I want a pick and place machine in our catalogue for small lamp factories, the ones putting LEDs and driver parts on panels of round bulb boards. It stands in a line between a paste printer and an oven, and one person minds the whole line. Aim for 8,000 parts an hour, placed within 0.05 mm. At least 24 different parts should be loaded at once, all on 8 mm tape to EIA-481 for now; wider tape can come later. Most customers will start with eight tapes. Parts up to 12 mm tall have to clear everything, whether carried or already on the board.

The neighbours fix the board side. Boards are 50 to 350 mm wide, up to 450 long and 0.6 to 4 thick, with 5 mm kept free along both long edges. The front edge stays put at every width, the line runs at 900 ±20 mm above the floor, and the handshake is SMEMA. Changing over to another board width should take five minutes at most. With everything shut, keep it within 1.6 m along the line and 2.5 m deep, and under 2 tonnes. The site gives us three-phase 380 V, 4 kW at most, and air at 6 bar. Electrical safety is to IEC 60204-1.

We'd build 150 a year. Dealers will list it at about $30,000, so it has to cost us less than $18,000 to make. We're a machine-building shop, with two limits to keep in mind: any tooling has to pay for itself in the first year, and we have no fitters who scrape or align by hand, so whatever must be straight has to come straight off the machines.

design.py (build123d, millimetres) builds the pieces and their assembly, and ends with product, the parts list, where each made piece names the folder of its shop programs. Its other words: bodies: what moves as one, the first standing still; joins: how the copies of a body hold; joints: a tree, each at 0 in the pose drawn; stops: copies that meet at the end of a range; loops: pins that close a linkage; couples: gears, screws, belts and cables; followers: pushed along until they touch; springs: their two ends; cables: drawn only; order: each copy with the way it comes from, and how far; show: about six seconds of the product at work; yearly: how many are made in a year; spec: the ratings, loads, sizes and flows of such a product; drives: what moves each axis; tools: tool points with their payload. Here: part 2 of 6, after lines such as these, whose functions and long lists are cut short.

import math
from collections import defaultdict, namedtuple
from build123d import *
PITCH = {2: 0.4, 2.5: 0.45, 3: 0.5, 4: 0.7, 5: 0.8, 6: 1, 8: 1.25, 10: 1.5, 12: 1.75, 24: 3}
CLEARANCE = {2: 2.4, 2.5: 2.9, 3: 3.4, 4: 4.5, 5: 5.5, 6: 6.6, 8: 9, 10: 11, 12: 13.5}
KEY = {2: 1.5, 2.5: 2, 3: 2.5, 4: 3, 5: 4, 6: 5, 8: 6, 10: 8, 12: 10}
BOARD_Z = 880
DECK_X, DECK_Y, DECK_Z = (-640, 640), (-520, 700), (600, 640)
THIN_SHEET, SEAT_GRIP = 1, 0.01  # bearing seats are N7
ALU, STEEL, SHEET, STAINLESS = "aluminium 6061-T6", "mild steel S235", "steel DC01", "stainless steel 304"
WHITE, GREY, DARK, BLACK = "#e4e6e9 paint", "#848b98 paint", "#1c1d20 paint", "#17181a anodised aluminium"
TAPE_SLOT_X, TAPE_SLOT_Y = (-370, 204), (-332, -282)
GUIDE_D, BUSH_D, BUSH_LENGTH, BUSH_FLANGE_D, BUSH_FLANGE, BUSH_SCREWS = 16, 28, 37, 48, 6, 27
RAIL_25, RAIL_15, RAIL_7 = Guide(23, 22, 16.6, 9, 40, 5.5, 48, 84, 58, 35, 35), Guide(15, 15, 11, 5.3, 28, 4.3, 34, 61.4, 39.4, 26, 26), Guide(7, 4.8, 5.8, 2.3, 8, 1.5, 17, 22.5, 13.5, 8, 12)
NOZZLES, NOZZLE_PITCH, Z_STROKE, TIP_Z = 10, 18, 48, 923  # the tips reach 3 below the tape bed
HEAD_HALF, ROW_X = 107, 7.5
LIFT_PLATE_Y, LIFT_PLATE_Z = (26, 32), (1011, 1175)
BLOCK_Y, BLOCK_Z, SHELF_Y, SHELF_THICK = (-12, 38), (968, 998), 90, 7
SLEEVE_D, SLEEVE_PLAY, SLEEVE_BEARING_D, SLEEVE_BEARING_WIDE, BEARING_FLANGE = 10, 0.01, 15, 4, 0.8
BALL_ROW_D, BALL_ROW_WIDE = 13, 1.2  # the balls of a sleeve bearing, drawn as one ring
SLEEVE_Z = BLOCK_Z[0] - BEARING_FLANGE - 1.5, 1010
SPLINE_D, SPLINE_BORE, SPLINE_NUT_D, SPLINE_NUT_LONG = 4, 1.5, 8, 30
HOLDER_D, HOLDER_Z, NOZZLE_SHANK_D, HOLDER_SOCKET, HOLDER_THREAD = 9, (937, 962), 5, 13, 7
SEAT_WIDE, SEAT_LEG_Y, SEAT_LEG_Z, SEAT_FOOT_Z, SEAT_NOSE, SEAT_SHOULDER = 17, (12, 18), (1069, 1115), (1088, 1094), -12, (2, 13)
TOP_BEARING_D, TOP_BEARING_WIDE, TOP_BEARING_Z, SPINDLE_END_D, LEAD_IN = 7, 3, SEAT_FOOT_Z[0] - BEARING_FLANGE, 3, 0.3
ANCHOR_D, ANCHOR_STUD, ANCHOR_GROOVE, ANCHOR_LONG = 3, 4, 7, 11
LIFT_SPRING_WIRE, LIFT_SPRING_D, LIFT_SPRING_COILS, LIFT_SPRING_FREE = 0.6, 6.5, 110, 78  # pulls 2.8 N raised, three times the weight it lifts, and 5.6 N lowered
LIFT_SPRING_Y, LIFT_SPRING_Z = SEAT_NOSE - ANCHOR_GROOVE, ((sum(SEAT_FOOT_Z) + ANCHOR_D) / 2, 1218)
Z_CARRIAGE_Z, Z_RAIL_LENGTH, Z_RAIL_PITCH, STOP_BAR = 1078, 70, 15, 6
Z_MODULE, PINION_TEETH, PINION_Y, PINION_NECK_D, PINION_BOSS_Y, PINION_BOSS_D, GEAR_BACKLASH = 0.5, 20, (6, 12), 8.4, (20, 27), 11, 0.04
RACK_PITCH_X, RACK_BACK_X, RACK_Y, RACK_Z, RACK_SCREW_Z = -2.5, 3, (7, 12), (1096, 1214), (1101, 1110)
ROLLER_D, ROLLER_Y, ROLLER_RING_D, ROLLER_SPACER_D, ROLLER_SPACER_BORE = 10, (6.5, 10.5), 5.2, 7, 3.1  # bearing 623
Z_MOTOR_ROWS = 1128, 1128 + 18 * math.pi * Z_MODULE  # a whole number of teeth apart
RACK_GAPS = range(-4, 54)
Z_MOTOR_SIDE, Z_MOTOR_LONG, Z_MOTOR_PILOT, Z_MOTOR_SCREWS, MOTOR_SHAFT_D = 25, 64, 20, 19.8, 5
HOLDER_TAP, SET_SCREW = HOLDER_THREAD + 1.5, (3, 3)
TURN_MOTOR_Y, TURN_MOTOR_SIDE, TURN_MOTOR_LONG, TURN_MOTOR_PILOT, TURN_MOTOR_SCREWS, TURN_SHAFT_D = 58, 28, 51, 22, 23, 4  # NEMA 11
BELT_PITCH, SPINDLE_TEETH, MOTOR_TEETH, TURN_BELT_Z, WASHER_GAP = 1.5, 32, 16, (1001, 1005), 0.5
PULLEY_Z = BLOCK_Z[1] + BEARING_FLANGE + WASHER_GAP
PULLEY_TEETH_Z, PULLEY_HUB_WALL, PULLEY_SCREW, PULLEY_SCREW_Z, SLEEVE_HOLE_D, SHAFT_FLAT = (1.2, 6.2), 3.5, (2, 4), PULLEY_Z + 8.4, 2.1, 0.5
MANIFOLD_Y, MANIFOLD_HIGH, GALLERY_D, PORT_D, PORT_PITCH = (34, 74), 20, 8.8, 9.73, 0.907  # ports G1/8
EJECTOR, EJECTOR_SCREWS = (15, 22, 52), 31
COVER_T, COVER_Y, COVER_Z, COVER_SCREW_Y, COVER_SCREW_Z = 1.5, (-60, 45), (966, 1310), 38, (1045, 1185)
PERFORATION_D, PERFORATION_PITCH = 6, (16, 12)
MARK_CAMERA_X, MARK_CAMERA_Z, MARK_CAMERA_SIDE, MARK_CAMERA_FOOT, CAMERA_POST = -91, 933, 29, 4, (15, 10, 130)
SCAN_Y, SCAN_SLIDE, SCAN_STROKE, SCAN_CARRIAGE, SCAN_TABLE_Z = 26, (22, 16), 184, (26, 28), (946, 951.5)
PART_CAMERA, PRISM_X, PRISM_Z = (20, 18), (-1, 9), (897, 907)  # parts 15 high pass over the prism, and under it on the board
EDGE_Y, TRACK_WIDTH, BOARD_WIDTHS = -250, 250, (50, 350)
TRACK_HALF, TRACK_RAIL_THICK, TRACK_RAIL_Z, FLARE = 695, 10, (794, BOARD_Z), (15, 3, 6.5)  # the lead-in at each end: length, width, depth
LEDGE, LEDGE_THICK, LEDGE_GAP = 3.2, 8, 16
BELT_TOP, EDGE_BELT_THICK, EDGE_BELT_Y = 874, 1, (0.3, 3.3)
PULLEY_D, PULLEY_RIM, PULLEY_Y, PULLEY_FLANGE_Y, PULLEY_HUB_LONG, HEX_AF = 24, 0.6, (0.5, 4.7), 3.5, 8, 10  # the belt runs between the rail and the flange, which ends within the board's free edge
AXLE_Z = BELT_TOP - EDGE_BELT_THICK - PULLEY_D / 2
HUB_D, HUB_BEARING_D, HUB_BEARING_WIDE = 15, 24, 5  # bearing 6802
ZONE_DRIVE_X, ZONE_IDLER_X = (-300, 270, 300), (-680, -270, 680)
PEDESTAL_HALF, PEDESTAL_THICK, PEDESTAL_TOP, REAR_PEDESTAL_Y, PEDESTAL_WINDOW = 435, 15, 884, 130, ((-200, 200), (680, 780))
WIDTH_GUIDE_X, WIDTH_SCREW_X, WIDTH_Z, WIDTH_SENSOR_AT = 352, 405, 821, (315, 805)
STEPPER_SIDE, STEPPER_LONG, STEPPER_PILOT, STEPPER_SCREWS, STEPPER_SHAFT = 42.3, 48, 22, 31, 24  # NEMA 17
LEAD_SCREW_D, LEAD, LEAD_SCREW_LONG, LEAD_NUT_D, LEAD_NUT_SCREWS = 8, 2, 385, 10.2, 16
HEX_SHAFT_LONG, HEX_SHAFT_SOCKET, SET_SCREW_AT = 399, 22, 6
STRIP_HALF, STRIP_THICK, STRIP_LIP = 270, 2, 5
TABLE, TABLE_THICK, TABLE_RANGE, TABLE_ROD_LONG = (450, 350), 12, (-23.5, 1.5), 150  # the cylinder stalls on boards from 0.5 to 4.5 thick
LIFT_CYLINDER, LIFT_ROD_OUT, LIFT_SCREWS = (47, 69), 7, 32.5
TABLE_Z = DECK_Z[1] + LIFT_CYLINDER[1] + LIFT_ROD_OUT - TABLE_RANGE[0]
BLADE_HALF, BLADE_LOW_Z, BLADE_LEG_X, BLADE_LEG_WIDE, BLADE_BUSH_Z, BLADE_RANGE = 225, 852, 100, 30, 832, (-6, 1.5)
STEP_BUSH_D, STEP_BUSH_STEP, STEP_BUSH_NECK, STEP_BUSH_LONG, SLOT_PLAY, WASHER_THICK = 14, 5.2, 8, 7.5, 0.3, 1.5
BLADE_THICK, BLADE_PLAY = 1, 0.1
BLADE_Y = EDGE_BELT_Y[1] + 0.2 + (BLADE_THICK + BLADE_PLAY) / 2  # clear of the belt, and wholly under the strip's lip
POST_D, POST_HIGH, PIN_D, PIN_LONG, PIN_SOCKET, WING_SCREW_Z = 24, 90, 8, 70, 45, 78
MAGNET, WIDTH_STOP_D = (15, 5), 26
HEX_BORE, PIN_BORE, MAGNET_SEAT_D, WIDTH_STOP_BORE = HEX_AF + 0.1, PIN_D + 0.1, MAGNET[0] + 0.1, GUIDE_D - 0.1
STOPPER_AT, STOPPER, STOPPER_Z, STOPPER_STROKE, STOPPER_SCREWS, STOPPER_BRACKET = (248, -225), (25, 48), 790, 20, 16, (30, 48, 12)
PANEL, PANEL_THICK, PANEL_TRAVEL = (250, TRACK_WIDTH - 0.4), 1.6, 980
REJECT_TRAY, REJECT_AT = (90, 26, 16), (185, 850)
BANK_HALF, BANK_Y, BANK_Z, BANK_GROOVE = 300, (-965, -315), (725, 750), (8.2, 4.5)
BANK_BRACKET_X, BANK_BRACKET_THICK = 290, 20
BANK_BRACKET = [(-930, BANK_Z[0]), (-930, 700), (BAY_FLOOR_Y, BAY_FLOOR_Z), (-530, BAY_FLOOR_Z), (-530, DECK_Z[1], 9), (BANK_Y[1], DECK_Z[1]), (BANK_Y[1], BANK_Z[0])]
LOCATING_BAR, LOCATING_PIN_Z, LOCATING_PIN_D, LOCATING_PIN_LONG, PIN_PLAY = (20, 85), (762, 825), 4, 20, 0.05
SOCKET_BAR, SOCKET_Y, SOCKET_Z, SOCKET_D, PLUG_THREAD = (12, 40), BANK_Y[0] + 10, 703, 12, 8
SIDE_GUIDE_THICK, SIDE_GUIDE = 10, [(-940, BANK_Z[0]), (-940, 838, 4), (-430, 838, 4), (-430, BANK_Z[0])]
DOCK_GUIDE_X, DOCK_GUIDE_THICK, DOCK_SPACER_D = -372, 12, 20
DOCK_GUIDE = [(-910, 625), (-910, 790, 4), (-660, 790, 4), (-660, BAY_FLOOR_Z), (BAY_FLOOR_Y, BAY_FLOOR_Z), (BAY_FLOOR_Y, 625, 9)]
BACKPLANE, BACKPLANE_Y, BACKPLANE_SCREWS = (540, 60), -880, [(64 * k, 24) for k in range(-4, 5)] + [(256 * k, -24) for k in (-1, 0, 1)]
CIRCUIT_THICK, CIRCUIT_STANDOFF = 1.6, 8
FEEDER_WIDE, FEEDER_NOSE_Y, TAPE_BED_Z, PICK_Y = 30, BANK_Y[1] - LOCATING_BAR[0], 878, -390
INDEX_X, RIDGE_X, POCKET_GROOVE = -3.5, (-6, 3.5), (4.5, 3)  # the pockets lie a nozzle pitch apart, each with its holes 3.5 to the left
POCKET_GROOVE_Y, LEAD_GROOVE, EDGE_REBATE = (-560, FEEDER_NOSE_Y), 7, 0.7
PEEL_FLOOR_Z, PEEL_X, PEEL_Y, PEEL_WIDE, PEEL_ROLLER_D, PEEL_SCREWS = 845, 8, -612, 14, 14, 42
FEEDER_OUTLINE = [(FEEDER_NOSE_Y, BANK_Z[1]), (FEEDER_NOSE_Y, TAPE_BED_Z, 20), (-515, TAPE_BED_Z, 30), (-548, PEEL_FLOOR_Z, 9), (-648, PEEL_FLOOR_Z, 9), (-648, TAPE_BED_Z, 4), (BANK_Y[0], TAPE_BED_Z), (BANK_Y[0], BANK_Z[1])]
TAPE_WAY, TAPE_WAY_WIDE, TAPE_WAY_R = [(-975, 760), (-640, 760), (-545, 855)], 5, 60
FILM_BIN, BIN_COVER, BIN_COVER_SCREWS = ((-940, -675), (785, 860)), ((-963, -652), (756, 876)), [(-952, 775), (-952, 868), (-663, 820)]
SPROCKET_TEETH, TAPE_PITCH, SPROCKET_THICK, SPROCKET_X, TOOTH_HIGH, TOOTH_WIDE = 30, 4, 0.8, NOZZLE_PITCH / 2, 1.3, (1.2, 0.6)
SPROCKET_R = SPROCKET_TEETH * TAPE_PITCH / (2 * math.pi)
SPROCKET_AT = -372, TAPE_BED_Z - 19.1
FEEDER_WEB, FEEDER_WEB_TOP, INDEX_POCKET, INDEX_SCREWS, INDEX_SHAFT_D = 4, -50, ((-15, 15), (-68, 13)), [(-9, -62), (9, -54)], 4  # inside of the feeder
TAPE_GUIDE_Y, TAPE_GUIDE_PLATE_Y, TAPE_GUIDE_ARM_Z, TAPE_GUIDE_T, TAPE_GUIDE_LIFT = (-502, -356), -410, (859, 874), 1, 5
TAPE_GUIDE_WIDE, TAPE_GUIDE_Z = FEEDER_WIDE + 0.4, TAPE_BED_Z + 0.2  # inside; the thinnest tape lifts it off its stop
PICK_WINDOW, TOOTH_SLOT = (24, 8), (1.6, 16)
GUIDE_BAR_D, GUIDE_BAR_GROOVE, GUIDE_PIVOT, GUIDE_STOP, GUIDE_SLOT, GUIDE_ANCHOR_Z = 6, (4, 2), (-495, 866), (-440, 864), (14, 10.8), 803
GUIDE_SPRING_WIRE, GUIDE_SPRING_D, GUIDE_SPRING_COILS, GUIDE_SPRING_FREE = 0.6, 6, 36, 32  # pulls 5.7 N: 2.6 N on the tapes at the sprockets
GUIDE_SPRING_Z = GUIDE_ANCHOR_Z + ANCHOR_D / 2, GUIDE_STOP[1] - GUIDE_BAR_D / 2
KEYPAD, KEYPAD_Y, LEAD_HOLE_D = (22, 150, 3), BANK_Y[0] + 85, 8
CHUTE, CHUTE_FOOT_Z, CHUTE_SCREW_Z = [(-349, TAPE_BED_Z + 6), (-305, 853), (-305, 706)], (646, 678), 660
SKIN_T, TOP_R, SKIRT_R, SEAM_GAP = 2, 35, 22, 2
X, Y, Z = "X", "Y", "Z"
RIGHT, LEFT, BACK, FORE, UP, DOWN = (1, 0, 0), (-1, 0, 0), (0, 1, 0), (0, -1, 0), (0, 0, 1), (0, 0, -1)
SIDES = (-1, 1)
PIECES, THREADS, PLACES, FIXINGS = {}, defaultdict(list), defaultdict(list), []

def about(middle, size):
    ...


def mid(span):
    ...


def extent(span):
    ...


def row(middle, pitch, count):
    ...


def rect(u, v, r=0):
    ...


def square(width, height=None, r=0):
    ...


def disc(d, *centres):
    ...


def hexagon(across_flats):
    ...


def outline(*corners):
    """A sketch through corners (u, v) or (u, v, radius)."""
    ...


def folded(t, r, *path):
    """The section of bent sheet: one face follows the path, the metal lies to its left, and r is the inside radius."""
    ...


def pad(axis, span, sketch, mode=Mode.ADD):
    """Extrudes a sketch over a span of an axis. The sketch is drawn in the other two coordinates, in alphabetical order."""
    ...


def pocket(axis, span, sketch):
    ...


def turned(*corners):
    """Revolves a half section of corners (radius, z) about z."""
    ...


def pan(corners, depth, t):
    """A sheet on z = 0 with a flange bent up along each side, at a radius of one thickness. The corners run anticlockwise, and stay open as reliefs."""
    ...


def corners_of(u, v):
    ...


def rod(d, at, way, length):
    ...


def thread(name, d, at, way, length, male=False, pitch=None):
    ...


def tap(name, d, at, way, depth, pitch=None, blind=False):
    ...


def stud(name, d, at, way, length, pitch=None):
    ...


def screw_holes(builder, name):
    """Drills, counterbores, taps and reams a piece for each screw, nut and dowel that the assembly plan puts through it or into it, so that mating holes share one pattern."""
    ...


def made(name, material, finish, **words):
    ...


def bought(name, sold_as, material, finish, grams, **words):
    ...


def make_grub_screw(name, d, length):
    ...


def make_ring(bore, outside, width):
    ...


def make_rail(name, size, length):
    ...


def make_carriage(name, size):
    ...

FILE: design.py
def make_lift_plate():
    name = made("Lift plate", ALU, BLACK)
    with BuildPart() as plate:
        pad(Y, LIFT_PLATE_Y, rect(about(0, 2 * HEAD_HALF), LIFT_PLATE_Z, 3))
        pocket(Y, LIFT_PLATE_Y, disc(Z_MOTOR_PILOT, *PINIONS))
        screw_holes(plate, name)
    return plate.part


def make_stop_bar():
    name = made("Stop bar", "acetal (POM)", "white plastic")
    with BuildPart() as bar:
        pad(Y, (-STOP_BAR, 0), square(NOZZLES * NOZZLE_PITCH, STOP_BAR))
        screw_holes(bar, name)
    return bar.part


def make_spindle_seat():
    name = made("Spindle seat", ALU, "aluminium")
    across = about(0, SEAT_WIDE)
    with BuildPart() as seat:
        pad(X, across, rect(SEAT_LEG_Y, SEAT_LEG_Z))
        pad(X, across, rect((SEAT_NOSE, SEAT_LEG_Y[0]), SEAT_FOOT_Z))
        pad(X, (RACK_BACK_X, SEAT_WIDE / 2), rect((SEAT_LEG_Y[0] - SEAT_SHOULDER[0], SEAT_LEG_Y[0]), (SEAT_LEG_Z[1] - SEAT_SHOULDER[1], SEAT_LEG_Z[1])))  # the rack's back lies against it
        pocket(Z, SEAT_FOOT_Z, disc(TOP_BEARING_D - SEAT_GRIP))
        chamfer(seat.edges().filter_by(GeomType.CIRCLE).sort_by(Axis.Z)[0], LEAD_IN)
        screw_holes(seat, name)
    return seat.part


def make_rack():
    name = made("Rack", "steel C45", "blackened steel")
    pitch, slope = math.pi * Z_MODULE, math.tan(math.radians(20))
    tip, root, half = RACK_PITCH_X - Z_MODULE, RACK_PITCH_X + 1.25 * Z_MODULE, pitch / 4 + GEAR_BACKLASH / 2
    gap = [(tip, -half - Z_MODULE * slope), (root, -half + 1.25 * Z_MODULE * slope), (root, half - 1.25 * Z_MODULE * slope), (tip, half + Z_MODULE * slope)]
    teeth = [(x, Z_MOTOR_ROWS[0] + k * pitch + z) for k in RACK_GAPS for x, z in gap]
    with BuildPart() as rack:
        pad(Y, RACK_Y, outline((RACK_BACK_X, RACK_Z[0]), (tip, RACK_Z[0]), *teeth, (tip, RACK_Z[1]), (RACK_BACK_X, RACK_Z[1])))
        screw_holes(rack, name)
    return rack.part


def make_pinion():
    name = made("Pinion", "brass C360", "brass")
    boss = [y - PINION_Y[0] for y in PINION_BOSS_Y]
    base, root, tip = PINION_R * math.cos(math.radians(20)), PINION_R - 1.25 * Z_MODULE, PINION_R + Z_MODULE

    def flank(tooth, side, r):
        pressure = math.acos(min(base / r, 1))
        half = (math.pi * Z_MODULE / 2 - GEAR_BACKLASH) / (2 * PINION_R) + math.tan(math.radians(20)) - math.radians(20) - math.tan(pressure) + pressure
        angle = 2 * math.pi * tooth / PINION_TEETH + side * half
        return r * math.cos(angle), r * math.sin(angle)

    with BuildPart() as pinion:
        with BuildSketch():
            with BuildLine():
                for k in range(PINION_TEETH):
                    for side in SIDES:
                        Line(flank(k, side, root), flank(k, side, base))
                        ThreePointArc(*[flank(k, side, r) for r in (base, PINION_R, tip)])
                    Line(flank(k, -1, tip), flank(k, 1, tip))
                    Line(flank(k, 1, root), flank(k + 1, -1, root))
            make_face()
        extrude(amount=extent(PINION_Y))
        pad(Z, (0, boss[0]), disc(PINION_NECK_D))
        pad(Z, boss, disc(PINION_BOSS_D))
        pocket(Z, (0, boss[1]), disc(MOTOR_SHAFT_D))  # H7, a slip fit; the set screw bears on the shaft's flat
        tap(name, SET_SCREW[0], (0, -PINION_BOSS_D / 2, mid(boss)), BACK, PINION_BOSS_D / 2 - 1)
    return pinion.part


def make_spindle_sleeve():
    made("Spindle sleeve", "stainless steel 303", "stainless steel")
    (low, high), r, bore = SLEEVE_Z, (SLEEVE_D - SLEEVE_PLAY) / 2, SPLINE_NUT_D / 2  # g6: it slides in the inner rings
    shoulder = BLOCK_Z[0] - BEARING_FLANGE
    with BuildPart() as sleeve:
        turned((bore, low), (r + 0.7, low), (r + 0.7, shoulder), (r, shoulder), (r, high - 0.3), (r - 0.3, high), (bore, high))
        pocket(Y, (-r, 0), disc(SLEEVE_HOLE_D, (0, PULLEY_SCREW_Z)))  # the pulley's screw passes through to the spline nut
    return sleeve.part


def make_nozzle_holder():
    name = made("Nozzle holder", "stainless steel 303", "stainless steel")
    (low, high), r = HOLDER_Z, HOLDER_D / 2
    with BuildPart() as holder:
        turned((0, low), (r - 0.5, low), (r, low + 0.5), (r, high - 1), (r - 1, high), (0, high))
        pocket(Z, (low, low + HOLDER_SOCKET), disc(NOZZLE_SHANK_D))
        pocket(Z, (low, low + HOLDER_SOCKET + 1), disc(NOZZLE_SHANK_D - 0.2))  # the reamer's run-out
        pocket(Z, HOLDER_Z, disc(SPLINE_D - PITCH[SPLINE_D]))
        tap(name, SPLINE_D, (0, 0, high), DOWN, HOLDER_TAP)
    return holder.part


def make_roller_spacer():
    made("Roller spacer", "stainless steel 303", "stainless steel")
    long = LIFT_PLATE_Y[0] - ROLLER_Y[1]
    with BuildPart() as spacer:
        pad(Z, (0, long - 1), disc(ROLLER_SPACER_D))
        pad(Z, (0, long), disc(ROLLER_RING_D - 0.2))  # bears on the inner ring only
        pocket(Z, (0, long), disc(ROLLER_SPACER_BORE))
    return spacer.part


def make_rack_roller_outer():
    PIECES["Rack roller outer"] = {"bought": "BEARING 623"}
    return make_ring(ROLLER_RING_D + 0.1, ROLLER_D, extent(ROLLER_Y))


def make_rack_roller_inner():
    PIECES["Rack roller inner"] = {"bought": "BEARING 623"}
    return make_ring(3, ROLLER_RING_D, extent(ROLLER_Y))


def make_spring_anchor():
    name = bought("Spring anchor", "grooved anchor post for an extension spring, M3", "stainless steel 303", "stainless steel", 1)
    with BuildPart() as anchor:
        pad(Z, (0, 2), hexagon(5))
        pad(Z, (0, ANCHOR_LONG), disc(ANCHOR_D))
        pocket(Z, about(ANCHOR_GROOVE, 1), disc(ANCHOR_D) - disc(ANCHOR_D - 1))
        stud(name, ANCHOR_D, (0, 0, 0), DOWN, ANCHOR_STUD)
    return anchor.part


def make_lift_spring():
    """An extension spring, hooked in the spring bar and on the seat's anchor."""
    made("Lift spring", "spring steel", "bright steel")
    return make_ring(LIFT_SPRING_D - 2 * LIFT_SPRING_WIRE, LIFT_SPRING_D, extent(LIFT_SPRING_Z))


def make_manifold():
    name = made("Manifold", ALU, "aluminium")
    with BuildPart() as manifold:
        pad(Z, (0, MANIFOLD_HIGH), square(2 * HEAD_HALF, extent(MANIFOLD_Y), 2))
        pocket(X, about(0, 2 * HEAD_HALF), disc(GALLERY_D, (0, MANIFOLD_HIGH / 2)))
        for side in SIDES:
            tap(name, PORT_D, (side * HEAD_HALF, 0, MANIFOLD_HIGH / 2), (-side, 0, 0), 9, PORT_PITCH)
        pocket(Z, (MANIFOLD_HIGH / 2, MANIFOLD_HIGH), disc(3.5, *[(x, 0) for x in NOZZLE_X]))  # an outlet under each ejector
        screw_holes(manifold, name)
    return manifold.part


def make_head_cover():
    name = made("Head cover", "aluminium 5052-H32", BLACK)
    half, (across, up) = HEAD_HALF + COVER_T, PERFORATION_PITCH
    holes = [(x, COVER_Z[0] + 14 + k * up) for k in range(9) for x in row(0, across, 12 - k % 2)]
    with BuildPart() as cover:
        pad(Z, COVER_Z, folded(COVER_T, COVER_T, (-half, COVER_Y[1]), (-half, COVER_Y[0]), (half, COVER_Y[0]), (half, COVER_Y[1])))
        pocket(Y, (COVER_Y[0], COVER_Y[0] + COVER_T), disc(PERFORATION_D, *holes))
        screw_holes(cover, name)
    return cover.part


Z_GUIDE = f"miniature linear guide size 7, {Z_RAIL_LENGTH} long, with one carriage, 0.98 kN"
BALL_SPLINE = "hollow ball spline 4 with long nut 8 x 30, ends ground to order"
Z_SERVO = "servo motor 25 mm flange, D shaft 5, 48 V 33 W 1.6 A, 0.105 N m, 0.3 N m peak, absolute encoder"
TURN_STEPPER = "closed-loop stepper motor 28 x 51 with index, D shaft 4, 48 V 0.7 A, 0.06 N m"
SLEEVE_BEARING, TOP_BEARING = "flanged ball bearing F6700-ZZ 10 x 15 x 4", "flanged ball bearing F683-ZZ 3 x 7 x 3"


def make_z_rail():
    return make_rail(bought("Z rail", Z_GUIDE, "bearing steel", "ground steel", 15), RAIL_7, Z_RAIL_LENGTH)


def make_z_carriage():
    return make_carriage(bought("Z carriage", Z_GUIDE, "bearing steel", "ground steel", 10), RAIL_7)


def make_spline_shaft():
    name = bought("Spline shaft", BALL_SPLINE, "bearing steel", "ground steel", 11)
    nut_z = TOP_BEARING_Z + TOP_BEARING_WIDE
    with BuildPart() as shaft:
        pad(Z, (HOLDER_Z[1], TOP_BEARING_Z), disc(SPLINE_D))
        for side in SIDES:
            pocket(Z, (HOLDER_Z[1], TOP_BEARING_Z - 4), rect(about(side * SPLINE_D / 2, 1), about(0, 1)))  # ball tracks
        pad(Z, (TOP_BEARING_Z, nut_z), disc(SPINDLE_END_D))
        stud(name, SPINDLE_END_D, (0, 0, nut_z), UP, 8)
        stud(name, SPLINE_D, (0, 0, HOLDER_Z[1]), DOWN, HOLDER_THREAD)
        pocket(Z, (HOLDER_Z[0], nut_z + 8), disc(SPLINE_BORE))
    return shaft.part


def make_spline_nut():
    bought("Spline nut", BALL_SPLINE, "bearing steel", "ground steel", 7)
    with BuildPart() as nut:
        add(make_ring(SPLINE_D + 0.1, SPLINE_NUT_D - 0.02, SPLINE_NUT_LONG))
        pocket(Y, (-SPLINE_NUT_D / 2, SHAFT_FLAT - SPLINE_NUT_D / 2), rect(about(0, SPLINE_NUT_D), about(PULLEY_SCREW_Z - SLEEVE_Z[1] + SPLINE_NUT_LONG, 2.6)))  # key seat
        for side in SIDES:
            pad(Z, (0, SPLINE_NUT_LONG), rect(about(side * SPLINE_D / 2, 0.9), about(0, 0.94)))  # ball rows
    return nut.part


def make_flanged_ring(bore, outside, width):
    with BuildPart() as ring:
        add(make_ring(bore, outside, width))
        add(make_ring(bore, outside + 1.3, BEARING_FLANGE))
    return ring.part


def make_sleeve_bearing_outer():
    bought("Sleeve bearing outer", SLEEVE_BEARING, "bearing steel", "ground steel", 1.3)
    with BuildPart() as ring:
        add(make_flanged_ring(11.7, SLEEVE_BEARING_D, SLEEVE_BEARING_WIDE))
        pocket(Z, about(SLEEVE_BEARING_WIDE / 2, BALL_ROW_WIDE + 0.06), disc(BALL_ROW_D + 0.1))  # raceway
    return ring.part


def make_sleeve_bearing_inner():
    bought("Sleeve bearing inner", SLEEVE_BEARING, "bearing steel", "ground steel", 0.7)
    with BuildPart() as ring:
        add(make_ring(SLEEVE_D, 11.6, SLEEVE_BEARING_WIDE))
        pad(Z, about(SLEEVE_BEARING_WIDE / 2, BALL_ROW_WIDE), disc(BALL_ROW_D) - disc(SLEEVE_D))  # ball row
    return ring.part


def make_top_bearing_outer():
    bought("Top bearing outer", TOP_BEARING, "bearing steel", "ground steel", 0.4)
    return make_flanged_ring(4.5, TOP_BEARING_D, TOP_BEARING_WIDE)


def make_top_bearing_inner():
    bought("Top bearing inner", TOP_BEARING, "bearing steel", "ground steel", 0.15)
    return make_ring(SPINDLE_END_D, 4.4, TOP_BEARING_WIDE)


def make_wave_washer():
    bought("Wave washer", "wave washer 10.1 x 11.5, free height 0.9, drawn at its fitted height", "spring steel", "blackened steel", 0.05)
    return make_ring(SLEEVE_D + 0.1, 11.5, WASHER_GAP)


def make_rotary_joint():
    # Its tube end stands still while its nut turns; drawn as one piece
    name = bought("Rotary joint", "sealed rotary vacuum joint, M3 female to 4 mm push-in", "brass", "nickel", 4)
    with BuildPart() as swivel:
        turned((0, 0), (2.15, 0), (2.15, 4.5), (4, 4.5), (4, 20), (3.2, 20), (3.2, 22), (0, 22))
        tap(name, SPINDLE_END_D, (0, 0, 0), UP, 9.5)
        pocket(Z, (0, 22), disc(SPLINE_BORE))
    return swivel.part


def make_nozzle():
    bought("Nozzle", "sprung vacuum nozzle with ceramic tip and retaining O-ring, shank 5", "stainless steel 420", "blackened steel", 4)
    seat, r = HOLDER_Z[0] - TIP_Z, NOZZLE_SHANK_D / 2 + 0.01
    with BuildPart() as nozzle:
        turned((0.5, 0), (1.1, 0), (1.1, 4), (2.2, 6), (2.2, 11), (7, seat - 1.5), (7, seat), (r, seat), (r, seat + 10), (r - 0.5, seat + 11), (0.5, seat + 11))
    return nozzle.part


def make_motor_case(name, side, long, pilot, shaft_d):
    """A square motor whose flange lies on z = 0."""
    with BuildPart() as case:
        pad(Z, (-long, 0), square(side))
        chamfer(case.edges().filter_by(Axis.Z), side / 16)
        pad(Z, (0, 2), disc(pilot - 0.04))
        pocket(Z, (-long / 2, 2), disc(shaft_d + 0.1))
        screw_holes(case, name)
    return case.part


def make_motor_shaft(d, inside, out, flat=0):
    with BuildPart() as shaft:
        turned((0, -inside), (d / 2, -inside), (d / 2, out - 0.3), (d / 2 - 0.3, out), (0, out))
        if flat:
            pocket(Z, (out - flat, out), rect(about(0, d), (d / 2 - SHAFT_FLAT, d)))
    return shaft.part


def make_z_motor():
    return make_motor_case(bought("Z motor", Z_SERVO, "aluminium", "black paint", 150), Z_MOTOR_SIDE, Z_MOTOR_LONG, Z_MOTOR_PILOT, MOTOR_SHAFT_D)


def make_z_motor_shaft():
    bought("Z motor shaft", Z_SERVO, "steel C45", "ground steel", 8)
    return make_motor_shaft(MOTOR_SHAFT_D, Z_MOTOR_LONG / 2, 22, flat=18)


def make_turn_motor():
    return make_motor_case(bought("Turn motor", TURN_STEPPER, "laminated steel", "black paint", 130), TURN_MOTOR_SIDE, TURN_MOTOR_LONG, TURN_MOTOR_PILOT, TURN_SHAFT_D)


def make_turn_motor_shaft():
    bought("Turn motor shaft", TURN_STEPPER, "stainless steel 303", "ground steel", 4)
    return make_motor_shaft(TURN_SHAFT_D, TURN_MOTOR_LONG / 2, 20, flat=10)


def pitch_radius(teeth):
    return teeth * BELT_PITCH / (2 * math.pi)


def make_belt_pulley(name, teeth, bore):
    """Drawn at the tips of its fine teeth; the belt runs between the flange and the hub."""
    r, hub, (low, high), top = pitch_radius(teeth) - 0.2, bore / 2 + PULLEY_HUB_WALL, PULLEY_TEETH_Z, SLEEVE_Z[1] - PULLEY_Z
    with BuildPart() as pulley:
        turned((bore / 2 + 0.01, 0), (r + 0.9, 0), (r + 0.9, low), (r, low), (r, high), (hub, high), (hub, top), (bore / 2 + 0.01, top))
        tap(name, PULLEY_SCREW[0], (0, hub, PULLEY_SCREW_Z - PULLEY_Z), FORE, PULLEY_HUB_WALL + SHAFT_FLAT)
    return pulley.part


def make_spindle_pulley():
    return make_belt_pulley(bought("Spindle pulley", "timing pulley 1.5GT, 32 teeth, 4 mm belt, bore 10, tapped hub", "aluminium", "aluminium", 3.5), SPINDLE_TEETH, SLEEVE_D)


def make_motor_pulley():
    return make_belt_pulley(bought("Motor pulley", "timing pulley 1.5GT, 16 teeth, 4 mm belt, bore 4, tapped hub", "aluminium", "aluminium", 1.5), MOTOR_TEETH, TURN_SHAFT_D)


def make_pulley_screw():
    return make_grub_screw("Pulley screw", *PULLEY_SCREW)


def belt_loop(wheels, grown):
    """The outline round wheels (x, y, radius), listed anticlockwise."""
    centres, radii = [Vector(x, y) for x, y, _ in wheels], [r + grown for _, _, r in wheels]
    normals = []
    for k in range(len(wheels)):
        run = centres[(k + 1) % len(wheels)] - centres[k]
        normals.append(run.normalized().rotate(Axis.Z, -math.degrees(math.acos((radii[k] - radii[(k + 1) % len(wheels)]) / run.length))))
    with BuildSketch() as loop:
        with BuildLine():
            for k, (centre, r) in enumerate(zip(centres, radii)):
                Line(centres[k - 1] + normals[k - 1] * radii[k - 1], centre + normals[k - 1] * r)
                ThreePointArc(centre + normals[k - 1] * r, centre + (normals[k - 1] + normals[k]).normalized() * r, centre + normals[k] * r)
        make_face()
    return loop.sketch


def make_turn_belt():
    bought("Turn belt", "timing belt 1.5GT, 4 wide, endless, 172.5 long", "rubber", "black rubber", 0.8, flexible=True)
    wheels = [(-NOZZLE_PITCH / 2, 0, pitch_radius(SPINDLE_TEETH)), (NOZZLE_PITCH / 2, 0, pitch_radius(SPINDLE_TEETH)), (0, TURN_MOTOR_Y, pitch_radius(MOTOR_TEETH))]
    with BuildPart() as belt:
        pad(Z, TURN_BELT_Z, belt_loop(wheels, 0.4))
        pocket(Z, TURN_BELT_Z, belt_loop(wheels, -0.2))
    return belt.part


def make_ejector():
    name = bought("Ejector", "vacuum ejector 80 kPa with supply and blow-off valves, filter, vacuum sensor and base gasket, 24 V 1 W", "PBT-GF30", "#d8d4c4 plastic", 35)
    wide, deep, high = EJECTOR
    with BuildPart() as ejector:
        pad(Z, (0, 4), square(wide, EJECTOR_SCREWS + 7))
        pad(Z, (4, high), square(wide, deep))
        pocket(Z, (0, high - 10), disc(3.5))
        add(rod(2.5, (0, 0, high - 12), FORE, deep / 2), mode=Mode.SUBTRACT)  # vacuum port
        screw_holes(ejector, name)
    return ejector.part


def make_air_fitting():
    name = bought("Air fitting", "push-in fitting G1/8 for 8 mm tube", "brass", "nickel", 14)
    with BuildPart() as fitting:
        pad(Z, (0, 8), hexagon(14))
        pad(Z, (8, 19), disc(13.5))
        stud(name, PORT_D, (0, 0, 0), DOWN, 6, PORT_PITCH)
        pocket(Z, (-6, 19), disc(6))
    return fitting.part


def make_port_plug():
    name = bought("Port plug", "sealed screw plug G1/8", "brass", "nickel", 7)
    with BuildPart() as plug:
        pad(Z, (0, 3), disc(14))
        stud(name, PORT_D, (0, 0, 0), DOWN, 6, PORT_PITCH)
        pocket(Z, (-2, 3), hexagon(5))
    return plug.part


def make_mark_camera():
    name = bought("Mark camera", "mark camera with lens and three-colour ring light, GigE with power over the same lead, 5 W", "aluminium", "black paint", 210)
    with BuildPart() as camera:
        pad(Z, (0, 28), square(MARK_CAMERA_SIDE + 3, r=3))  # ring light
        pad(Z, (28, 88), disc(22))  # lens
        pad(Z, (88, 134), square(MARK_CAMERA_SIDE, r=2))
        pad(Y, (MARK_CAMERA_SIDE / 2, MARK_CAMERA_SIDE / 2 + MARK_CAMERA_FOOT), rect(about(0, 24), (88, 165)))  # mounting foot
        pocket(Z, (0, 20), disc(20))
        screw_holes(camera, name)
    return camera.part


SCAN_AXIS = f"belt-driven servo slide, stroke {SCAN_STROKE}, 48 V 33 W 1.6 A, 20 N, 55 N peak, absolute encoder"


def scan_runner(play=0):
    """The section of the carriage inside the slide."""
    low = BLOCK_Z[0] - SCAN_SLIDE[1]
    half = [(4 + play, SCAN_TABLE_Z[1]), (4 + play, low + 3 - play), (8 + play, low + 3 - play), (8 + play, low + 9 + play)]
    return outline(*half, *[(-y, z) for y, z in half[::-1]])


def make_scan_slide():
    name = bought("Scan slide", SCAN_AXIS, "aluminium", "aluminium", 290)
    (wide, high), top = SCAN_SLIDE, BLOCK_Z[0]
    motor_x, motor_y = (-HEAD_HALF, Z_MOTOR_SIDE - HEAD_HALF), SCAN_CARRIAGE[1] / 2 + 2
    with BuildPart() as slide:
        pad(Z, (top - high, top), square(2 * HEAD_HALF, wide))
        pad(Z, (top - high, top), rect(motor_x, (0, motor_y)))
        pad(Z, (top - Z_MOTOR_SIDE, top), rect(motor_x, (motor_y, motor_y + Z_MOTOR_LONG)))  # motor
        pocket(X, about(0, SCAN_STROKE + SCAN_CARRIAGE[0]), scan_runner(0.05))
        screw_holes(slide, name)
    return slide.part


def make_scan_carriage():
    name = bought("Scan carriage", SCAN_AXIS, "aluminium", "aluminium", 25)
    with BuildPart() as carriage:
        pad(Z, SCAN_TABLE_Z, square(*SCAN_CARRIAGE))
        pad(X, about(0, SCAN_CARRIAGE[0]), scan_runner())
        screw_holes(carriage, name)
    return carriage.part


def make_part_camera():
    """Its prism is swept under the raised nozzles, and shows it each part from below."""
    name = bought("Part camera", "line scan camera with upward prism and light, field 12, GigE with power over the same lead, 8 W", "aluminium", "black paint", 70)
    (wide, deep), front, top = PART_CAMERA, -SCAN_CARRIAGE[1] / 2, SCAN_TABLE_Z[0]
    with BuildPart() as camera:
        pad(Z, (PRISM_Z[0], top), rect(about(0, wide), (front, front + deep)))
        pad(Z, (top - 3, top), square(wide, SCAN_CARRIAGE[1]))
        pad(Z, PRISM_Z, rect(PRISM_X, (-SCAN_Y - 8, front)))
        pocket(Z, (PRISM_Z[1] - 1, PRISM_Z[1]), rect(about(mid(PRISM_X), 6), about(-SCAN_Y, 13), 1))  # window
        screw_holes(camera, name)
    return camera.part


# ---------------------------------------------------------------- Conveyor


def plain_track_rail(inward):
    """The belts' upper runs slide on the ledges."""
    through = (-inward * TRACK_RAIL_THICK, 0)
    guide_d, screw_d = (GUIDE_D + 1, 0) if inward > 0 else (BUSH_D + 0.2, LEAD_NUT_D + 0.3)
    with BuildPart() as rail:
        pad(Y, through, rect(about(0, 2 * TRACK_HALF), TRACK_RAIL_Z))
        for ends in zip(ZONE_DRIVE_X, ZONE_IDLER_X):
            pad(Y, (0, inward * LEDGE), rect((min(ends) + LEDGE_GAP, max(ends) - LEDGE_GAP), (BELT_TOP - EDGE_BELT_THICK - LEDGE_THICK, BELT_TOP - EDGE_BELT_THICK)))
        pocket(Y, (-inward * HUB_BEARING_WIDE, 0), disc(HUB_BEARING_D - SEAT_GRIP, *[(x, AXLE_Z) for x in ZONE_DRIVE_X]))
        pocket(Y, through, disc(HUB_BEARING_D - 3, *[(x, AXLE_Z) for x in ZONE_DRIVE_X]))
        pocket(Y, through, disc(guide_d, *[(s * WIDTH_GUIDE_X, WIDTH_Z) for s in SIDES]))
        if screw_d:
            pocket(Y, through, disc(screw_d, *[(s * WIDTH_SCREW_X, WIDTH_Z) for s in SIDES]))
    return rail.part


def flares(inward):
    long, wide, _ = FLARE
    return [[(end * (TRACK_HALF - long), 0), (end * TRACK_HALF, 0), (end * TRACK_HALF, -inward * wide)] for end in SIDES]


def make_track_rail(name, inward):
    made(name, ALU, BLACK)
    with BuildPart() as rail:
        add(plain_track_rail(inward))
        for flare in flares(inward):
            pocket(Z, (BOARD_Z - FLARE[2], BOARD_Z), outline(*flare))
        screw_holes(rail, name)
    return rail.part


def make_fixed_rail():
    return make_track_rail("Fixed rail", 1)


def make_moving_rail():
    return make_track_rail("Moving rail", -1)


def make_pedestal(name, motors):
    made(name, ALU, BLACK)
    thick = (0, PEDESTAL_THICK)
    with BuildPart() as pedestal:
        pad(Y, thick, rect(about(0, 2 * PEDESTAL_HALF), (DECK_Z[1], PEDESTAL_TOP), 4))
        pocket(Y, thick, rect(*PEDESTAL_WINDOW, 15))
        pocket(Y, thick, disc(STEPPER_PILOT + 0.2, *motors))
        screw_holes(pedestal, name)
    return pedestal.part


def make_front_pedestal():
    return make_pedestal("Front pedestal", [(ZONE_DRIVE_X[1], AXLE_Z)])


def make_rear_pedestal():
    with BuildPart() as pedestal:
        add(make_pedestal("Rear pedestal", [(x, AXLE_Z) for x in ZONE_DRIVE_X[::2]] + [(s * WIDTH_SCREW_X, WIDTH_Z) for s in SIDES]))
        tap("Rear pedestal", 6, (0, 0, WIDTH_Z), BACK, PEDESTAL_THICK)  # for the buffer
        for side in SIDES:
            tap("Rear pedestal", 8, (side * WIDTH_SENSOR_AT[0], 0, WIDTH_SENSOR_AT[1]), BACK, PEDESTAL_THICK, pitch=1)
    return pedestal.part


def make_width_stop():
    made("Width stop", "acetal (POM)", "white plastic")
    return make_ring(WIDTH_STOP_BORE, WIDTH_STOP_D, BOARD_WIDTHS[0] - (BUSH_LENGTH - BUSH_FLANGE - TRACK_RAIL_THICK))


def make_clamp_strip():
    name = made("Clamp strip", STAINLESS, "stainless steel")
    with BuildPart() as strip:
        pad(Z, (0, STRIP_THICK), rect(about(0, 2 * STRIP_HALF), (0.5 - TRACK_RAIL_THICK, STRIP_LIP), 2))
        screw_holes(strip, name)
    return strip.part


def bush_slot(travel):
    """A slot along u, whose ends the neck of a step bush meets at the ends of its travel."""
    with BuildSketch() as sketch:
        with Locations((mid(travel), 0)):
            SlotOverall(extent(travel) + STEP_BUSH_NECK, STEP_BUSH_NECK + SLOT_PLAY)
    return sketch.sketch


def make_clamp_blade():
    made("Clamp blade", STAINLESS, "stainless steel")
    (inner, outer), foot, thick = about(BLADE_LEG_X, BLADE_LEG_WIDE), TABLE_Z + TABLE_THICK, about(0, BLADE_THICK)
    half = [(inner, BLADE_LOW_Z, 5), (inner, foot, 3), (outer, foot, 3), (outer, BLADE_LOW_Z, 5), (BLADE_HALF, BLADE_LOW_Z, 3), (BLADE_HALF, BOARD_Z - PANEL_THICK, 3)]
    with BuildPart() as blade:
        pad(Y, thick, outline(*half, *[(-x, z, r) for x, z, r in half[::-1]]))
        for side in SIDES:
            pocket(Y, thick, Pos(side * BLADE_LEG_X, BLADE_BUSH_Z) * Rot(0, 0, -90) * bush_slot(BLADE_RANGE))
    return blade.part


BUSH_NECKS = {"Step bush": (STEP_BUSH_STEP, STEP_BUSH_LONG), "Blade bush": about(BLADE_Y, BLADE_THICK + BLADE_PLAY)}


def make_bush(name):
    made(name, "brass C360", "brass")
    bore, r, neck, (shoulder, long) = CLEARANCE[5] / 2, STEP_BUSH_D / 2, STEP_BUSH_NECK / 2, BUSH_NECKS[name]
    with BuildPart() as bush:
        turned((bore, 0), (r, 0), (r, shoulder), (neck, shoulder), (neck, long), (bore, long))
    return bush.part


def make_step_bush():
    return make_bush("Step bush")


def make_blade_bush():
    return make_bush("Blade bush")


def make_drive_pulley():
    made("Drive pulley", ALU, "aluminium")
    r, rim, hub = PULLEY_D / 2, PULLEY_D / 2 + PULLEY_RIM, HUB_D / 2
    near, far = PULLEY_Y
    with BuildPart() as pulley:
        turned((0, -PULLEY_HUB_LONG), (hub - 0.4, -PULLEY_HUB_LONG), (hub, 0.4 - PULLEY_HUB_LONG), (hub, 0), (hub + 1.2, 0), (hub + 1.2, near), (r, near), (r, PULLEY_FLANGE_Y), (rim, PULLEY_FLANGE_Y), (rim, far), (0, far))
        pocket(Z, (-PULLEY_HUB_LONG, far), hexagon(HEX_BORE))
    return pulley.part


def make_hexagon_shaft():
    name = made("Hexagon shaft", "free-cutting steel 11SMnPb30", "blackened steel")
    with BuildPart() as shaft:
        pad(Z, (0, HEX_SHAFT_LONG), hexagon(HEX_AF))
        pocket(Z, (0, HEX_SHAFT_SOCKET), disc(MOTOR_SHAFT_D))
        tap(name, 3, (0, HEX_AF / 2, SET_SCREW_AT), FORE, HEX_AF / 2 - 1)
    return shaft.part


def make_guide_rod(name, length):
    bought(name, f"hardened and ground shaft 16 h6 x {length}, tapped M8 to order", "hardened shaft steel", "ground steel", round(1.57 * length))
    with BuildPart() as guide:
        pad(Z, (0, length), disc(GUIDE_D))
        chamfer(guide.edges().filter_by(GeomType.CIRCLE), 0.8)
        screw_holes(guide, name)
    return guide.part


def make_width_guide():
    return make_guide_rod("Width guide", REAR_PEDESTAL_Y - EDGE_Y + TRACK_RAIL_THICK)

def make_table_guide():
    return make_guide_rod("Table guide", TABLE_ROD_LONG)


def make_ball_bush():
    name = bought("Ball bush", "flanged linear ball bush 16 x 28 x 37", "bearing steel", "ground steel", 120)
    with BuildPart() as bush:
        pad(Z, (BUSH_FLANGE - BUSH_LENGTH, 0), disc(BUSH_D))
        pad(Z, (0, BUSH_FLANGE), disc(BUSH_FLANGE_D))
        pocket(Z, (BUSH_FLANGE - BUSH_LENGTH, BUSH_FLANGE), disc(GUIDE_D + 0.06))
        screw_holes(bush, name)
    return bush.part


def make_lift_table():
    name = made("Lift table", STEEL, "nickel")
    with BuildPart() as table:
        pad(Z, (0, TABLE_THICK), square(*TABLE, 10))
        screw_holes(table, name)
    return table.part


def make_support_post():
    name = made("Support post", "stainless steel 303", "stainless steel")
    with BuildPart() as post:
        pad(Z, (0, POST_HIGH), disc(POST_D))
        chamfer(post.edges().filter_by(GeomType.CIRCLE), 0.8)
        pocket(Z, (POST_HIGH - PIN_SOCKET, POST_HIGH), disc(PIN_BORE))
        pocket(Z, (0, MAGNET[1]), disc(MAGNET_SEAT_D))
        tap(name, 4, (0, -POST_D / 2, WING_SCREW_Z), BACK, POST_D / 2 - 2)
    return post.part


def make_support_pin():
    made("Support pin", "stainless steel 303", "stainless steel")
    r = PIN_D / 2
    with BuildPart() as pin:
        turned((0, -PIN_LONG), (r - 0.5, -PIN_LONG), (r, 0.5 - PIN_LONG), (r, -8), (1.5, 0), (0, 0))
    return pin.part


def make_post_magnet():
    PIECES["Post magnet"] = {"bought": "MAGNET 15x5"}
    with BuildPart() as magnet:
        pad(Z, (0, MAGNET[1]), disc(MAGNET[0]))
    return magnet.part


def make_wing_screw():
    name = bought("Wing screw", "stainless wing screw M4 x 12", STAINLESS, "stainless steel", 5)
    with BuildPart() as screw:
        pad(Z, (0, 5), disc(8))
        pad(Y, about(0, 1.8), outline((-3, 1), (3, 1), (11, 6, 3), (7, 12, 3), (0, 4), (-7, 12, 3), (-11, 6, 3)))
        stud(name, 4, (0, 0, 0), DOWN, 12)
    return screw.part


def make_set_screw():
    return make_grub_screw("Set screw", *SET_SCREW)


def make_stopper_bracket():
    name = made("Stopper bracket", ALU, BLACK)
    wide, long, thick = STOPPER_BRACKET
    with BuildPart() as bracket:
        pad(Z, (-thick, 0), rect(about(0, wide), (0, long), 2))
        screw_holes(bracket, name)
    return bracket.part


def make_reject_tray():
    name = made("Reject tray", STAINLESS, "stainless steel")
    long, wide, high = REJECT_TRAY
    with BuildPart() as tray:
        pan(corners_of(about(0, long), (-wide, 0)), high, THIN_SHEET)
        pad(Y, (-THIN_SHEET, 0), rect(about(0, long - 5 * THIN_SHEET), (high, high + 14)))  # the back wall rises to take the screws
        screw_holes(tray, name)
    return tray.part


FEED_STEPPER = "stepper motor 42 x 48 with through bolt holes, D shaft 5, 24 V 2 A, 0.55 N m"
WIDTH_STEPPER = "lead screw stepper motor 42 x 48 with through bolt holes, Tr8 x 2, 385 long, 24 V 2 A, 0.55 N m"
IDLER = "ball bearing idler pulley 24 with one flange for 3 flat belt, bore 5, flange faced to 1.2 to order"
LIFT_AIR, STOPPER_AIR = "compact air cylinder 32 x 25 with magnetic switches, 483 N at 6 bar", "stopper air cylinder 12 x 20 with magnetic switch, 68 N at 6 bar"


def make_feed_motor():
    return make_motor_case(bought("Feed motor", FEED_STEPPER, "laminated steel", "black paint", 365), STEPPER_SIDE, STEPPER_LONG, STEPPER_PILOT, MOTOR_SHAFT_D)


def make_feed_motor_shaft():
    bought("Feed motor shaft", FEED_STEPPER, "stainless steel 303", "ground steel", 7)
    return make_motor_shaft(MOTOR_SHAFT_D, STEPPER_LONG / 2, STEPPER_SHAFT, flat=18)


def make_width_motor():
    return make_motor_case(bought("Width motor", WIDTH_STEPPER, "laminated steel", "black paint", 365), STEPPER_SIDE, STEPPER_LONG, STEPPER_PILOT, LEAD_SCREW_D)


def make_lead_screw():
    thread(bought("Lead screw", WIDTH_STEPPER, STAINLESS, "bright steel", 140), LEAD_SCREW_D, (0, 0, 3), UP, LEAD_SCREW_LONG - 3, True, LEAD)
    return make_motor_shaft(LEAD_SCREW_D, STEPPER_LONG / 2, LEAD_SCREW_LONG)


def make_lead_nut():
    name = bought("Lead nut", WIDTH_STEPPER, "brass", "brass", 13)
    with BuildPart() as nut:
        pad(Z, (0, 3.5), disc(22))
        pad(Z, (-11.5, 0), disc(LEAD_NUT_D))
        tap(name, LEAD_SCREW_D, (0, 0, 3.5), DOWN, 15, LEAD)
        screw_holes(nut, name)
    return nut.part


def make_hub_bearing_outer():
    PIECES["Hub bearing outer"] = {"bought": "BEARING 6802"}
    return make_ring(18, HUB_BEARING_D, HUB_BEARING_WIDE)


def make_hub_bearing_inner():
    PIECES["Hub bearing inner"] = {"bought": "BEARING 6802"}
    return make_ring(HUB_D, 17.9, HUB_BEARING_WIDE)


def make_idler_hub():
    bought("Idler hub", IDLER, "bearing steel", "ground steel", 2.4)
    return make_ring(5.1, 10, PULLEY_Y[1] + 0.5)


def make_idler_wheel():
    bought("Idler wheel", IDLER, "bearing steel", "bright steel", 10)
    r, rim, (near, far) = PULLEY_D / 2, PULLEY_D / 2 + PULLEY_RIM, PULLEY_Y
    with BuildPart() as wheel:
        turned((5.05, near), (r, near), (r, PULLEY_FLANGE_Y), (rim, PULLEY_FLANGE_Y), (rim, far), (5.05, far))
    return wheel.part


def make_edge_belt(name, zone):
    centres = abs(ZONE_DRIVE_X[zone] - ZONE_IDLER_X[zone])
    bought(name, f"antistatic polyurethane flat belt 3 x 1, endless, {round(0.96 * (2 * centres + math.pi * PULLEY_D), -1):.0f} long", "rubber", "green rubber", round(centres / 110), flexible=True)
    with BuildPart() as belt:
        with BuildSketch(Plane.XY.offset(EDGE_BELT_Y[0])):
            SlotCenterToCenter(centres, PULLEY_D + 2 * EDGE_BELT_THICK)
            SlotCenterToCenter(centres, PULLEY_D, mode=Mode.SUBTRACT)
        extrude(amount=extent(EDGE_BELT_Y))
    return belt.part


def make_end_belt():
    return make_edge_belt("End belt", 0)


def make_middle_belt():
    return make_edge_belt("Middle belt", 1)


def make_cylinder(name, side, long, rod_d):
    with BuildPart() as cylinder:
        pad(Z, (0, long), square(side, r=side / 10))
        pocket(Z, (8, long), disc(rod_d + 0.1))
        pocket(X, (side / 2 - 5, side / 2), disc(5, (0, 8), (0, long - 8)))  # air ports
        screw_holes(cylinder, name)
    return cylinder.part


def make_lift_cylinder():
    return make_cylinder(bought("Lift cylinder", LIFT_AIR, "aluminium", "aluminium", 294), *LIFT_CYLINDER, 12)


def make_lift_rod():
    name = bought("Lift rod", LIFT_AIR, STAINLESS, "stainless steel", 52)
    with BuildPart() as piston_rod:
        pad(Z, (8 - LIFT_CYLINDER[1] - LIFT_ROD_OUT, 0), disc(12))
        screw_holes(piston_rod, name)
    return piston_rod.part


def make_stopper_cylinder():
    return make_cylinder(bought("Stopper cylinder", STOPPER_AIR, "aluminium", "aluminium", 65), *STOPPER, 6)


def make_stopper_pin():
    bought("Stopper pin", STOPPER_AIR, STAINLESS, "stainless steel", 14)
    return make_motor_shaft(6, 0, BOARD_Z + 2 - STOPPER_Z - 8 - STOPPER_STROKE)


def make_board_sensor():
    name = bought("Board sensor", "diffuse photoelectric sensor, 80 mm, 24 V PNP", "PBT-GF30", "black plastic", 12)
    with BuildPart() as sensor:
        pad(Y, (0, 4), square(32, 12, 2))
        pad(Y, (0, 20), rect(about(0, 14), (-10, 20), 1))
        screw_holes(sensor, name)
    return sensor.part


def make_bulb_panel():
    bought("Bulb panel", "aluminium-core circuit panel of nine round bulb boards", "aluminium", "white paint", 245, prop=True)
    with BuildPart() as panel:
        with BuildSketch():
            Rectangle(*PANEL)
            with GridLocations(80, 80, 2, 2):
                Rectangle(24, 24, rotation=45, mode=Mode.SUBTRACT)
        extrude(amount=-PANEL_THICK)
        with BuildSketch():
            with GridLocations(80, 80, 3, 3):
                Circle(39)
                Circle(38, mode=Mode.SUBTRACT)
        extrude(amount=-0.6, mode=Mode.SUBTRACT)  # break-off scores
    return panel.part


# ---------------------------------------------------------------- Feeder bank and feeders


def make_bank_plate():
    name = made("Bank plate", ALU, "aluminium")
    with BuildPart() as plate:
        pad(Z, BANK_Z, rect(about(0, 2 * BANK_HALF), BANK_Y))
        with BuildSketch(Plane.XY.offset(BANK_Z[1])):
            with Locations(*[(x, mid(BANK_Y)) for x in SLOT_X]):
                Rectangle(BANK_GROOVE[0], extent(BANK_Y))
        extrude(amount=-BANK_GROOVE[1], mode=Mode.SUBTRACT)
        for x in SLOT_X:
            tap(name, 5, (x, BANK_Y[0], LATCH_Z), BACK, 12, blind=True)
        screw_holes(plate, name)
    return plate.part


def make_upright_plate(name, thick, corners, finish=BLACK):
    made(name, ALU, finish)
    with BuildPart() as plate:
        pad(X, about(0, thick), outline(*corners))
        screw_holes(plate, name)
    return plate.part


def make_bank_bracket():
    return make_upright_plate("Bank bracket", BANK_BRACKET_THICK, BANK_BRACKET)


def make_side_guide():
    return make_upright_plate("Side guide", SIDE_GUIDE_THICK, SIDE_GUIDE)


def make_dock_guide():
    return make_upright_plate("Dock guide", DOCK_GUIDE_THICK, DOCK_GUIDE)


def make_dock_spacer():
    name = made("Dock spacer", ALU, BLACK)
    with BuildPart() as spacer:
        pad(Z, (0, -DOCK_GUIDE_X - DOCK_GUIDE_THICK / 2 - BANK_HALF), disc(DOCK_SPACER_D))
        chamfer(spacer.edges().filter_by(GeomType.CIRCLE), 0.5)
        screw_holes(spacer, name)
    return spacer.part


def make_locating_bar():
    name = made("Locating bar", ALU, "aluminium")
    thick = (FEEDER_NOSE_Y, BANK_Y[1])
    with BuildPart() as bar:
        pad(Y, thick, rect(about(0, 2 * BANK_HALF), (BANK_Z[1], BANK_Z[1] + LOCATING_BAR[1])))
        pocket(Y, thick, disc(LOCATING_PIN_D + PIN_PLAY, *[(x, z) for x in SLOT_X for z in LOCATING_PIN_Z]))
        screw_holes(bar, name)
    return bar.part


def make_socket_bar():
    name = made("Socket bar", ALU, "aluminium")
    with BuildPart() as bar:
        pad(Y, (SOCKET_Y, SOCKET_Y + SOCKET_BAR[0]), rect(about(0, 2 * BANK_HALF), (BANK_Z[0] - SOCKET_BAR[1], BANK_Z[0])))
        for x in SLOT_X:
            tap(name, SOCKET_D, (x, SOCKET_Y, SOCKET_Z), BACK, SOCKET_BAR[0], pitch=1)
        screw_holes(bar, name)
    return bar.part


def make_feeder_socket():
    name = bought("Feeder socket", "blind-mate panel socket, body M12 x 1, 5 poles, 24 V 4 A", "brass", "black plastic", 12)
    with BuildPart() as socket:
        pad(Z, (0, 7), disc(13.5))
        stud(name, SOCKET_D, (0, 0, 0), DOWN, 14, pitch=1)
        pocket(Z, (1, 7), disc(9))
    return socket.part


def make_feeder_plug():
    """It enters its socket as the feeder is pushed home."""
    name = bought("Feeder plug", "blind-mate panel plug with floating insert, body M12 x 1, 5 poles, 24 V 4 A", "brass", "nickel", 10)
    with BuildPart() as connector:
        pad(Z, (0, 2.5), hexagon(14))
        turned((0, 0), (4.4, 0), (4.4, 7), (3.4, 8), (0, 8))
        stud(name, SOCKET_D, (0, 0, 0), DOWN, PLUG_THREAD, pitch=1)
    return connector.part


def make_standoff(name, d, length):
    bought(name, f"brass hexagon spacer, male and female, M{d} x {length}", "brass", "nickel", round(0.018 * d * d * length, 1))
    with BuildPart() as standoff:
        pad(Z, (0, length), hexagon(KEY[d] * 2))
        stud(name, d, (0, 0, 0), DOWN, d + 3)
        tap(name, d, (0, 0, length), DOWN, length - 2)
    return standoff.part


def make_board_standoff():
    return make_standoff("Board standoff", 3, CIRCUIT_STANDOFF)


def make_circuit(name, size, holes):
    made(name, "FR4", "green plastic")
    with BuildPart() as board:
        pad(Z, (0, CIRCUIT_THICK), square(*size))
        pocket(Z, (0, CIRCUIT_THICK), disc(3.2, *holes))
    return board.part


def make_feeder_backplane():
    return make_circuit("Feeder backplane", BACKPLANE, BACKPLANE_SCREWS)


def undrilled_feeder_body():
    half, (y, z) = FEEDER_WIDE / 2, SPROCKET_AT
    with BuildPart() as body:
        pad(X, (-half, half), outline(*FEEDER_OUTLINE))
        pad(X, about(0, BANK_GROOVE[0] - 0.2), rect((BANK_Y[0], FEEDER_NOSE_Y), (BANK_Z[1] - 4, BANK_Z[1])))  # tongue
        pocket(X, (-half, half), rect(*FILM_BIN, 10))
        pocket(X, (-half, half), Pos(y, z) * rect(INDEX_POCKET[0], (FEEDER_WEB_TOP, INDEX_POCKET[1][1]), 4.5))  # the index motors lie back to back
        slot_y, slot_z = about(GUIDE_STOP[0], GUIDE_SLOT[0]), GUIDE_STOP[1] - GUIDE_BAR_D / 2
        pocket(X, (-half, half), rect(slot_y, (slot_z, slot_z + GUIDE_SLOT[1]), 4.5))  # stops the tape guide both ways
        pocket(X, (-ANCHOR_GROOVE, half), rect(slot_y, (GUIDE_ANCHOR_Z - GUIDE_SLOT[0] / 2, slot_z + GUIDE_SLOT[1]), 4.5))  # for its spring
        for side, ridge in zip(SIDES, RIDGE_X):
            pocket(X, (ridge, side * half), folded(TAPE_WAY_WIDE, TAPE_WAY_R, *TAPE_WAY))
            pocket(X, (ridge, side * half), rect((FILM_BIN[0][1] - 10, PEEL_Y), (FILM_BIN[1][1] - TAPE_WAY_WIDE, FILM_BIN[1][1])))  # way of the peeled film
            pocket(X, (INDEX_X + side * FEEDER_WEB / 2, side * half), Pos(y, z) * rect(*INDEX_POCKET, 4.5))
            pocket(X, (INDEX_X + side * (SPROCKET_X - 1.5), side * half), disc(2 * SPROCKET_R + 6, SPROCKET_AT))
    return body.part


def bed_grooves():
    """Spans in x and y: for the pockets of embossed tape, for the index motors' leads, and for the bends of the tape guide."""
    return ([(about(x, POCKET_GROOVE[0]), POCKET_GROOVE_Y) for x in about(0, NOZZLE_PITCH)] + [(about(mid(RIDGE_X), LEAD_GROOVE), POCKET_GROOVE_Y)]
            + [(about(side * (FEEDER_WIDE + POCKET_GROOVE[0] - 2 * EDGE_REBATE) / 2, POCKET_GROOVE[0]), POCKET_GROOVE_Y) for side in SIDES])


def make_feeder_body():
    name = made("Feeder body", ALU, "#6f7480 anodised aluminium")
    with BuildPart() as body:
        add(undrilled_feeder_body())
        pocket(Y, (FEEDER_NOSE_Y - LOCATING_PIN_LONG / 2 - 1, FEEDER_NOSE_Y), disc(LOCATING_PIN_D, *[(0, v) for v in LOCATING_PIN_Z]))
        pocket(Z, (TAPE_BED_Z - 9, TAPE_BED_Z), disc(LEAD_HOLE_D, (mid(RIDGE_X), SPROCKET_AT[0])))  # lets the leads down to both index motors
        for groove in bed_grooves():
            pocket(Z, (TAPE_BED_Z - POCKET_GROOVE[1], TAPE_BED_Z), rect(*groove))
        pocket(X, about(0, FEEDER_WIDE), disc(GUIDE_BAR_D + 0.1, GUIDE_PIVOT))
        screw_holes(body, name)
    return body.part


def flatted(d):
    with BuildSketch() as sketch:
        Circle(d / 2)
        with Locations((0, d - 0.5)):
            Rectangle(d, d, mode=Mode.SUBTRACT)
    return sketch.sketch


def make_sprocket():
    name = made("Sprocket", "stainless spring steel 301", "stainless steel")
    root, tip = SPROCKET_R - 0.1, SPROCKET_R - 0.1 + TOOTH_HIGH
    tooth = [(root, -TOOTH_WIDE[0] / 2), (tip, -TOOTH_WIDE[1] / 2), (tip, TOOTH_WIDE[1] / 2), (root, TOOTH_WIDE[0] / 2)]
    with BuildPart() as sprocket:
        pad(Z, (0, SPROCKET_THICK), outline(*[tuple(Vector(corner).rotate(Axis.Z, 360 * k / SPROCKET_TEETH))[:2] for k in range(SPROCKET_TEETH) for corner in tooth]))
        pocket(Z, (0, SPROCKET_THICK), flatted(INDEX_SHAFT_D + 0.06))
        screw_holes(sprocket, name)
    return sprocket.part


def make_tape_guide():
    """Hinged at the back and drawn down by its spring, it lies on the tapes and keeps them on the teeth."""
    name = made("Tape guide", STAINLESS, "stainless steel")
    half, high, (low, arm_top) = TAPE_GUIDE_WIDE / 2 + TAPE_GUIDE_T, TAPE_GUIDE_Z + TAPE_GUIDE_T, TAPE_GUIDE_ARM_Z
    (left, right), teeth_y = about(INDEX_X, 2 * SPROCKET_X), about(SPROCKET_AT[0], TOOTH_SLOT[1])
    with BuildPart() as guide:
        pad(Y, TAPE_GUIDE_Y, folded(TAPE_GUIDE_T, TAPE_GUIDE_T, (half, low), (half, high), (-half, high), (-half, low)))
        pocket(Z, (arm_top, high), rect((-half, half), (TAPE_GUIDE_Y[0], TAPE_GUIDE_PLATE_Y)))
        pocket(Z, (arm_top, high), Pos(0, PICK_Y) * square(*PICK_WINDOW, 1))  # the film peels back over the window's rear edge
        pocket(Z, (arm_top, high), rect(about(right, TOOTH_SLOT[0]), teeth_y))
        pocket(Z, (arm_top, high), rect((-half, left + TOOTH_SLOT[0] / 2), teeth_y))
        screw_holes(guide, name)
    return guide.part


def make_guide_bar():
    """One is the tape guide's pivot; the spring is hooked in the groove of the other."""
    name = made("Guide bar", "stainless steel 303", "stainless steel")
    groove_d, groove_wide = GUIDE_BAR_GROOVE
    with BuildPart() as bar:
        pad(Z, about(0, TAPE_GUIDE_WIDE), disc(GUIDE_BAR_D))
        chamfer(bar.edges().filter_by(GeomType.CIRCLE), LEAD_IN)
        pocket(Z, about(0, groove_wide), disc(GUIDE_BAR_D) - disc(groove_d))
        screw_holes(bar, name)
    return bar.part


def make_guide_spring():
    made("Guide spring", "spring steel", "bright steel")
    return make_ring(GUIDE_SPRING_D - 2 * GUIDE_SPRING_WIRE, GUIDE_SPRING_D, extent(GUIDE_SPRING_Z))


def make_tape_chute():
    """Turns the spent tape down through the deck, into the bin."""
    y = EDGE_Y - TRACK_RAIL_THICK - PEDESTAL_THICK - SKIN_T
    return make_bent_plate("Tape chute", X, TAPE_SLOT_X, SKIN_T, [*CHUTE, (y, CHUTE_FOOT_Z[1]), (y, CHUTE_FOOT_Z[0])])
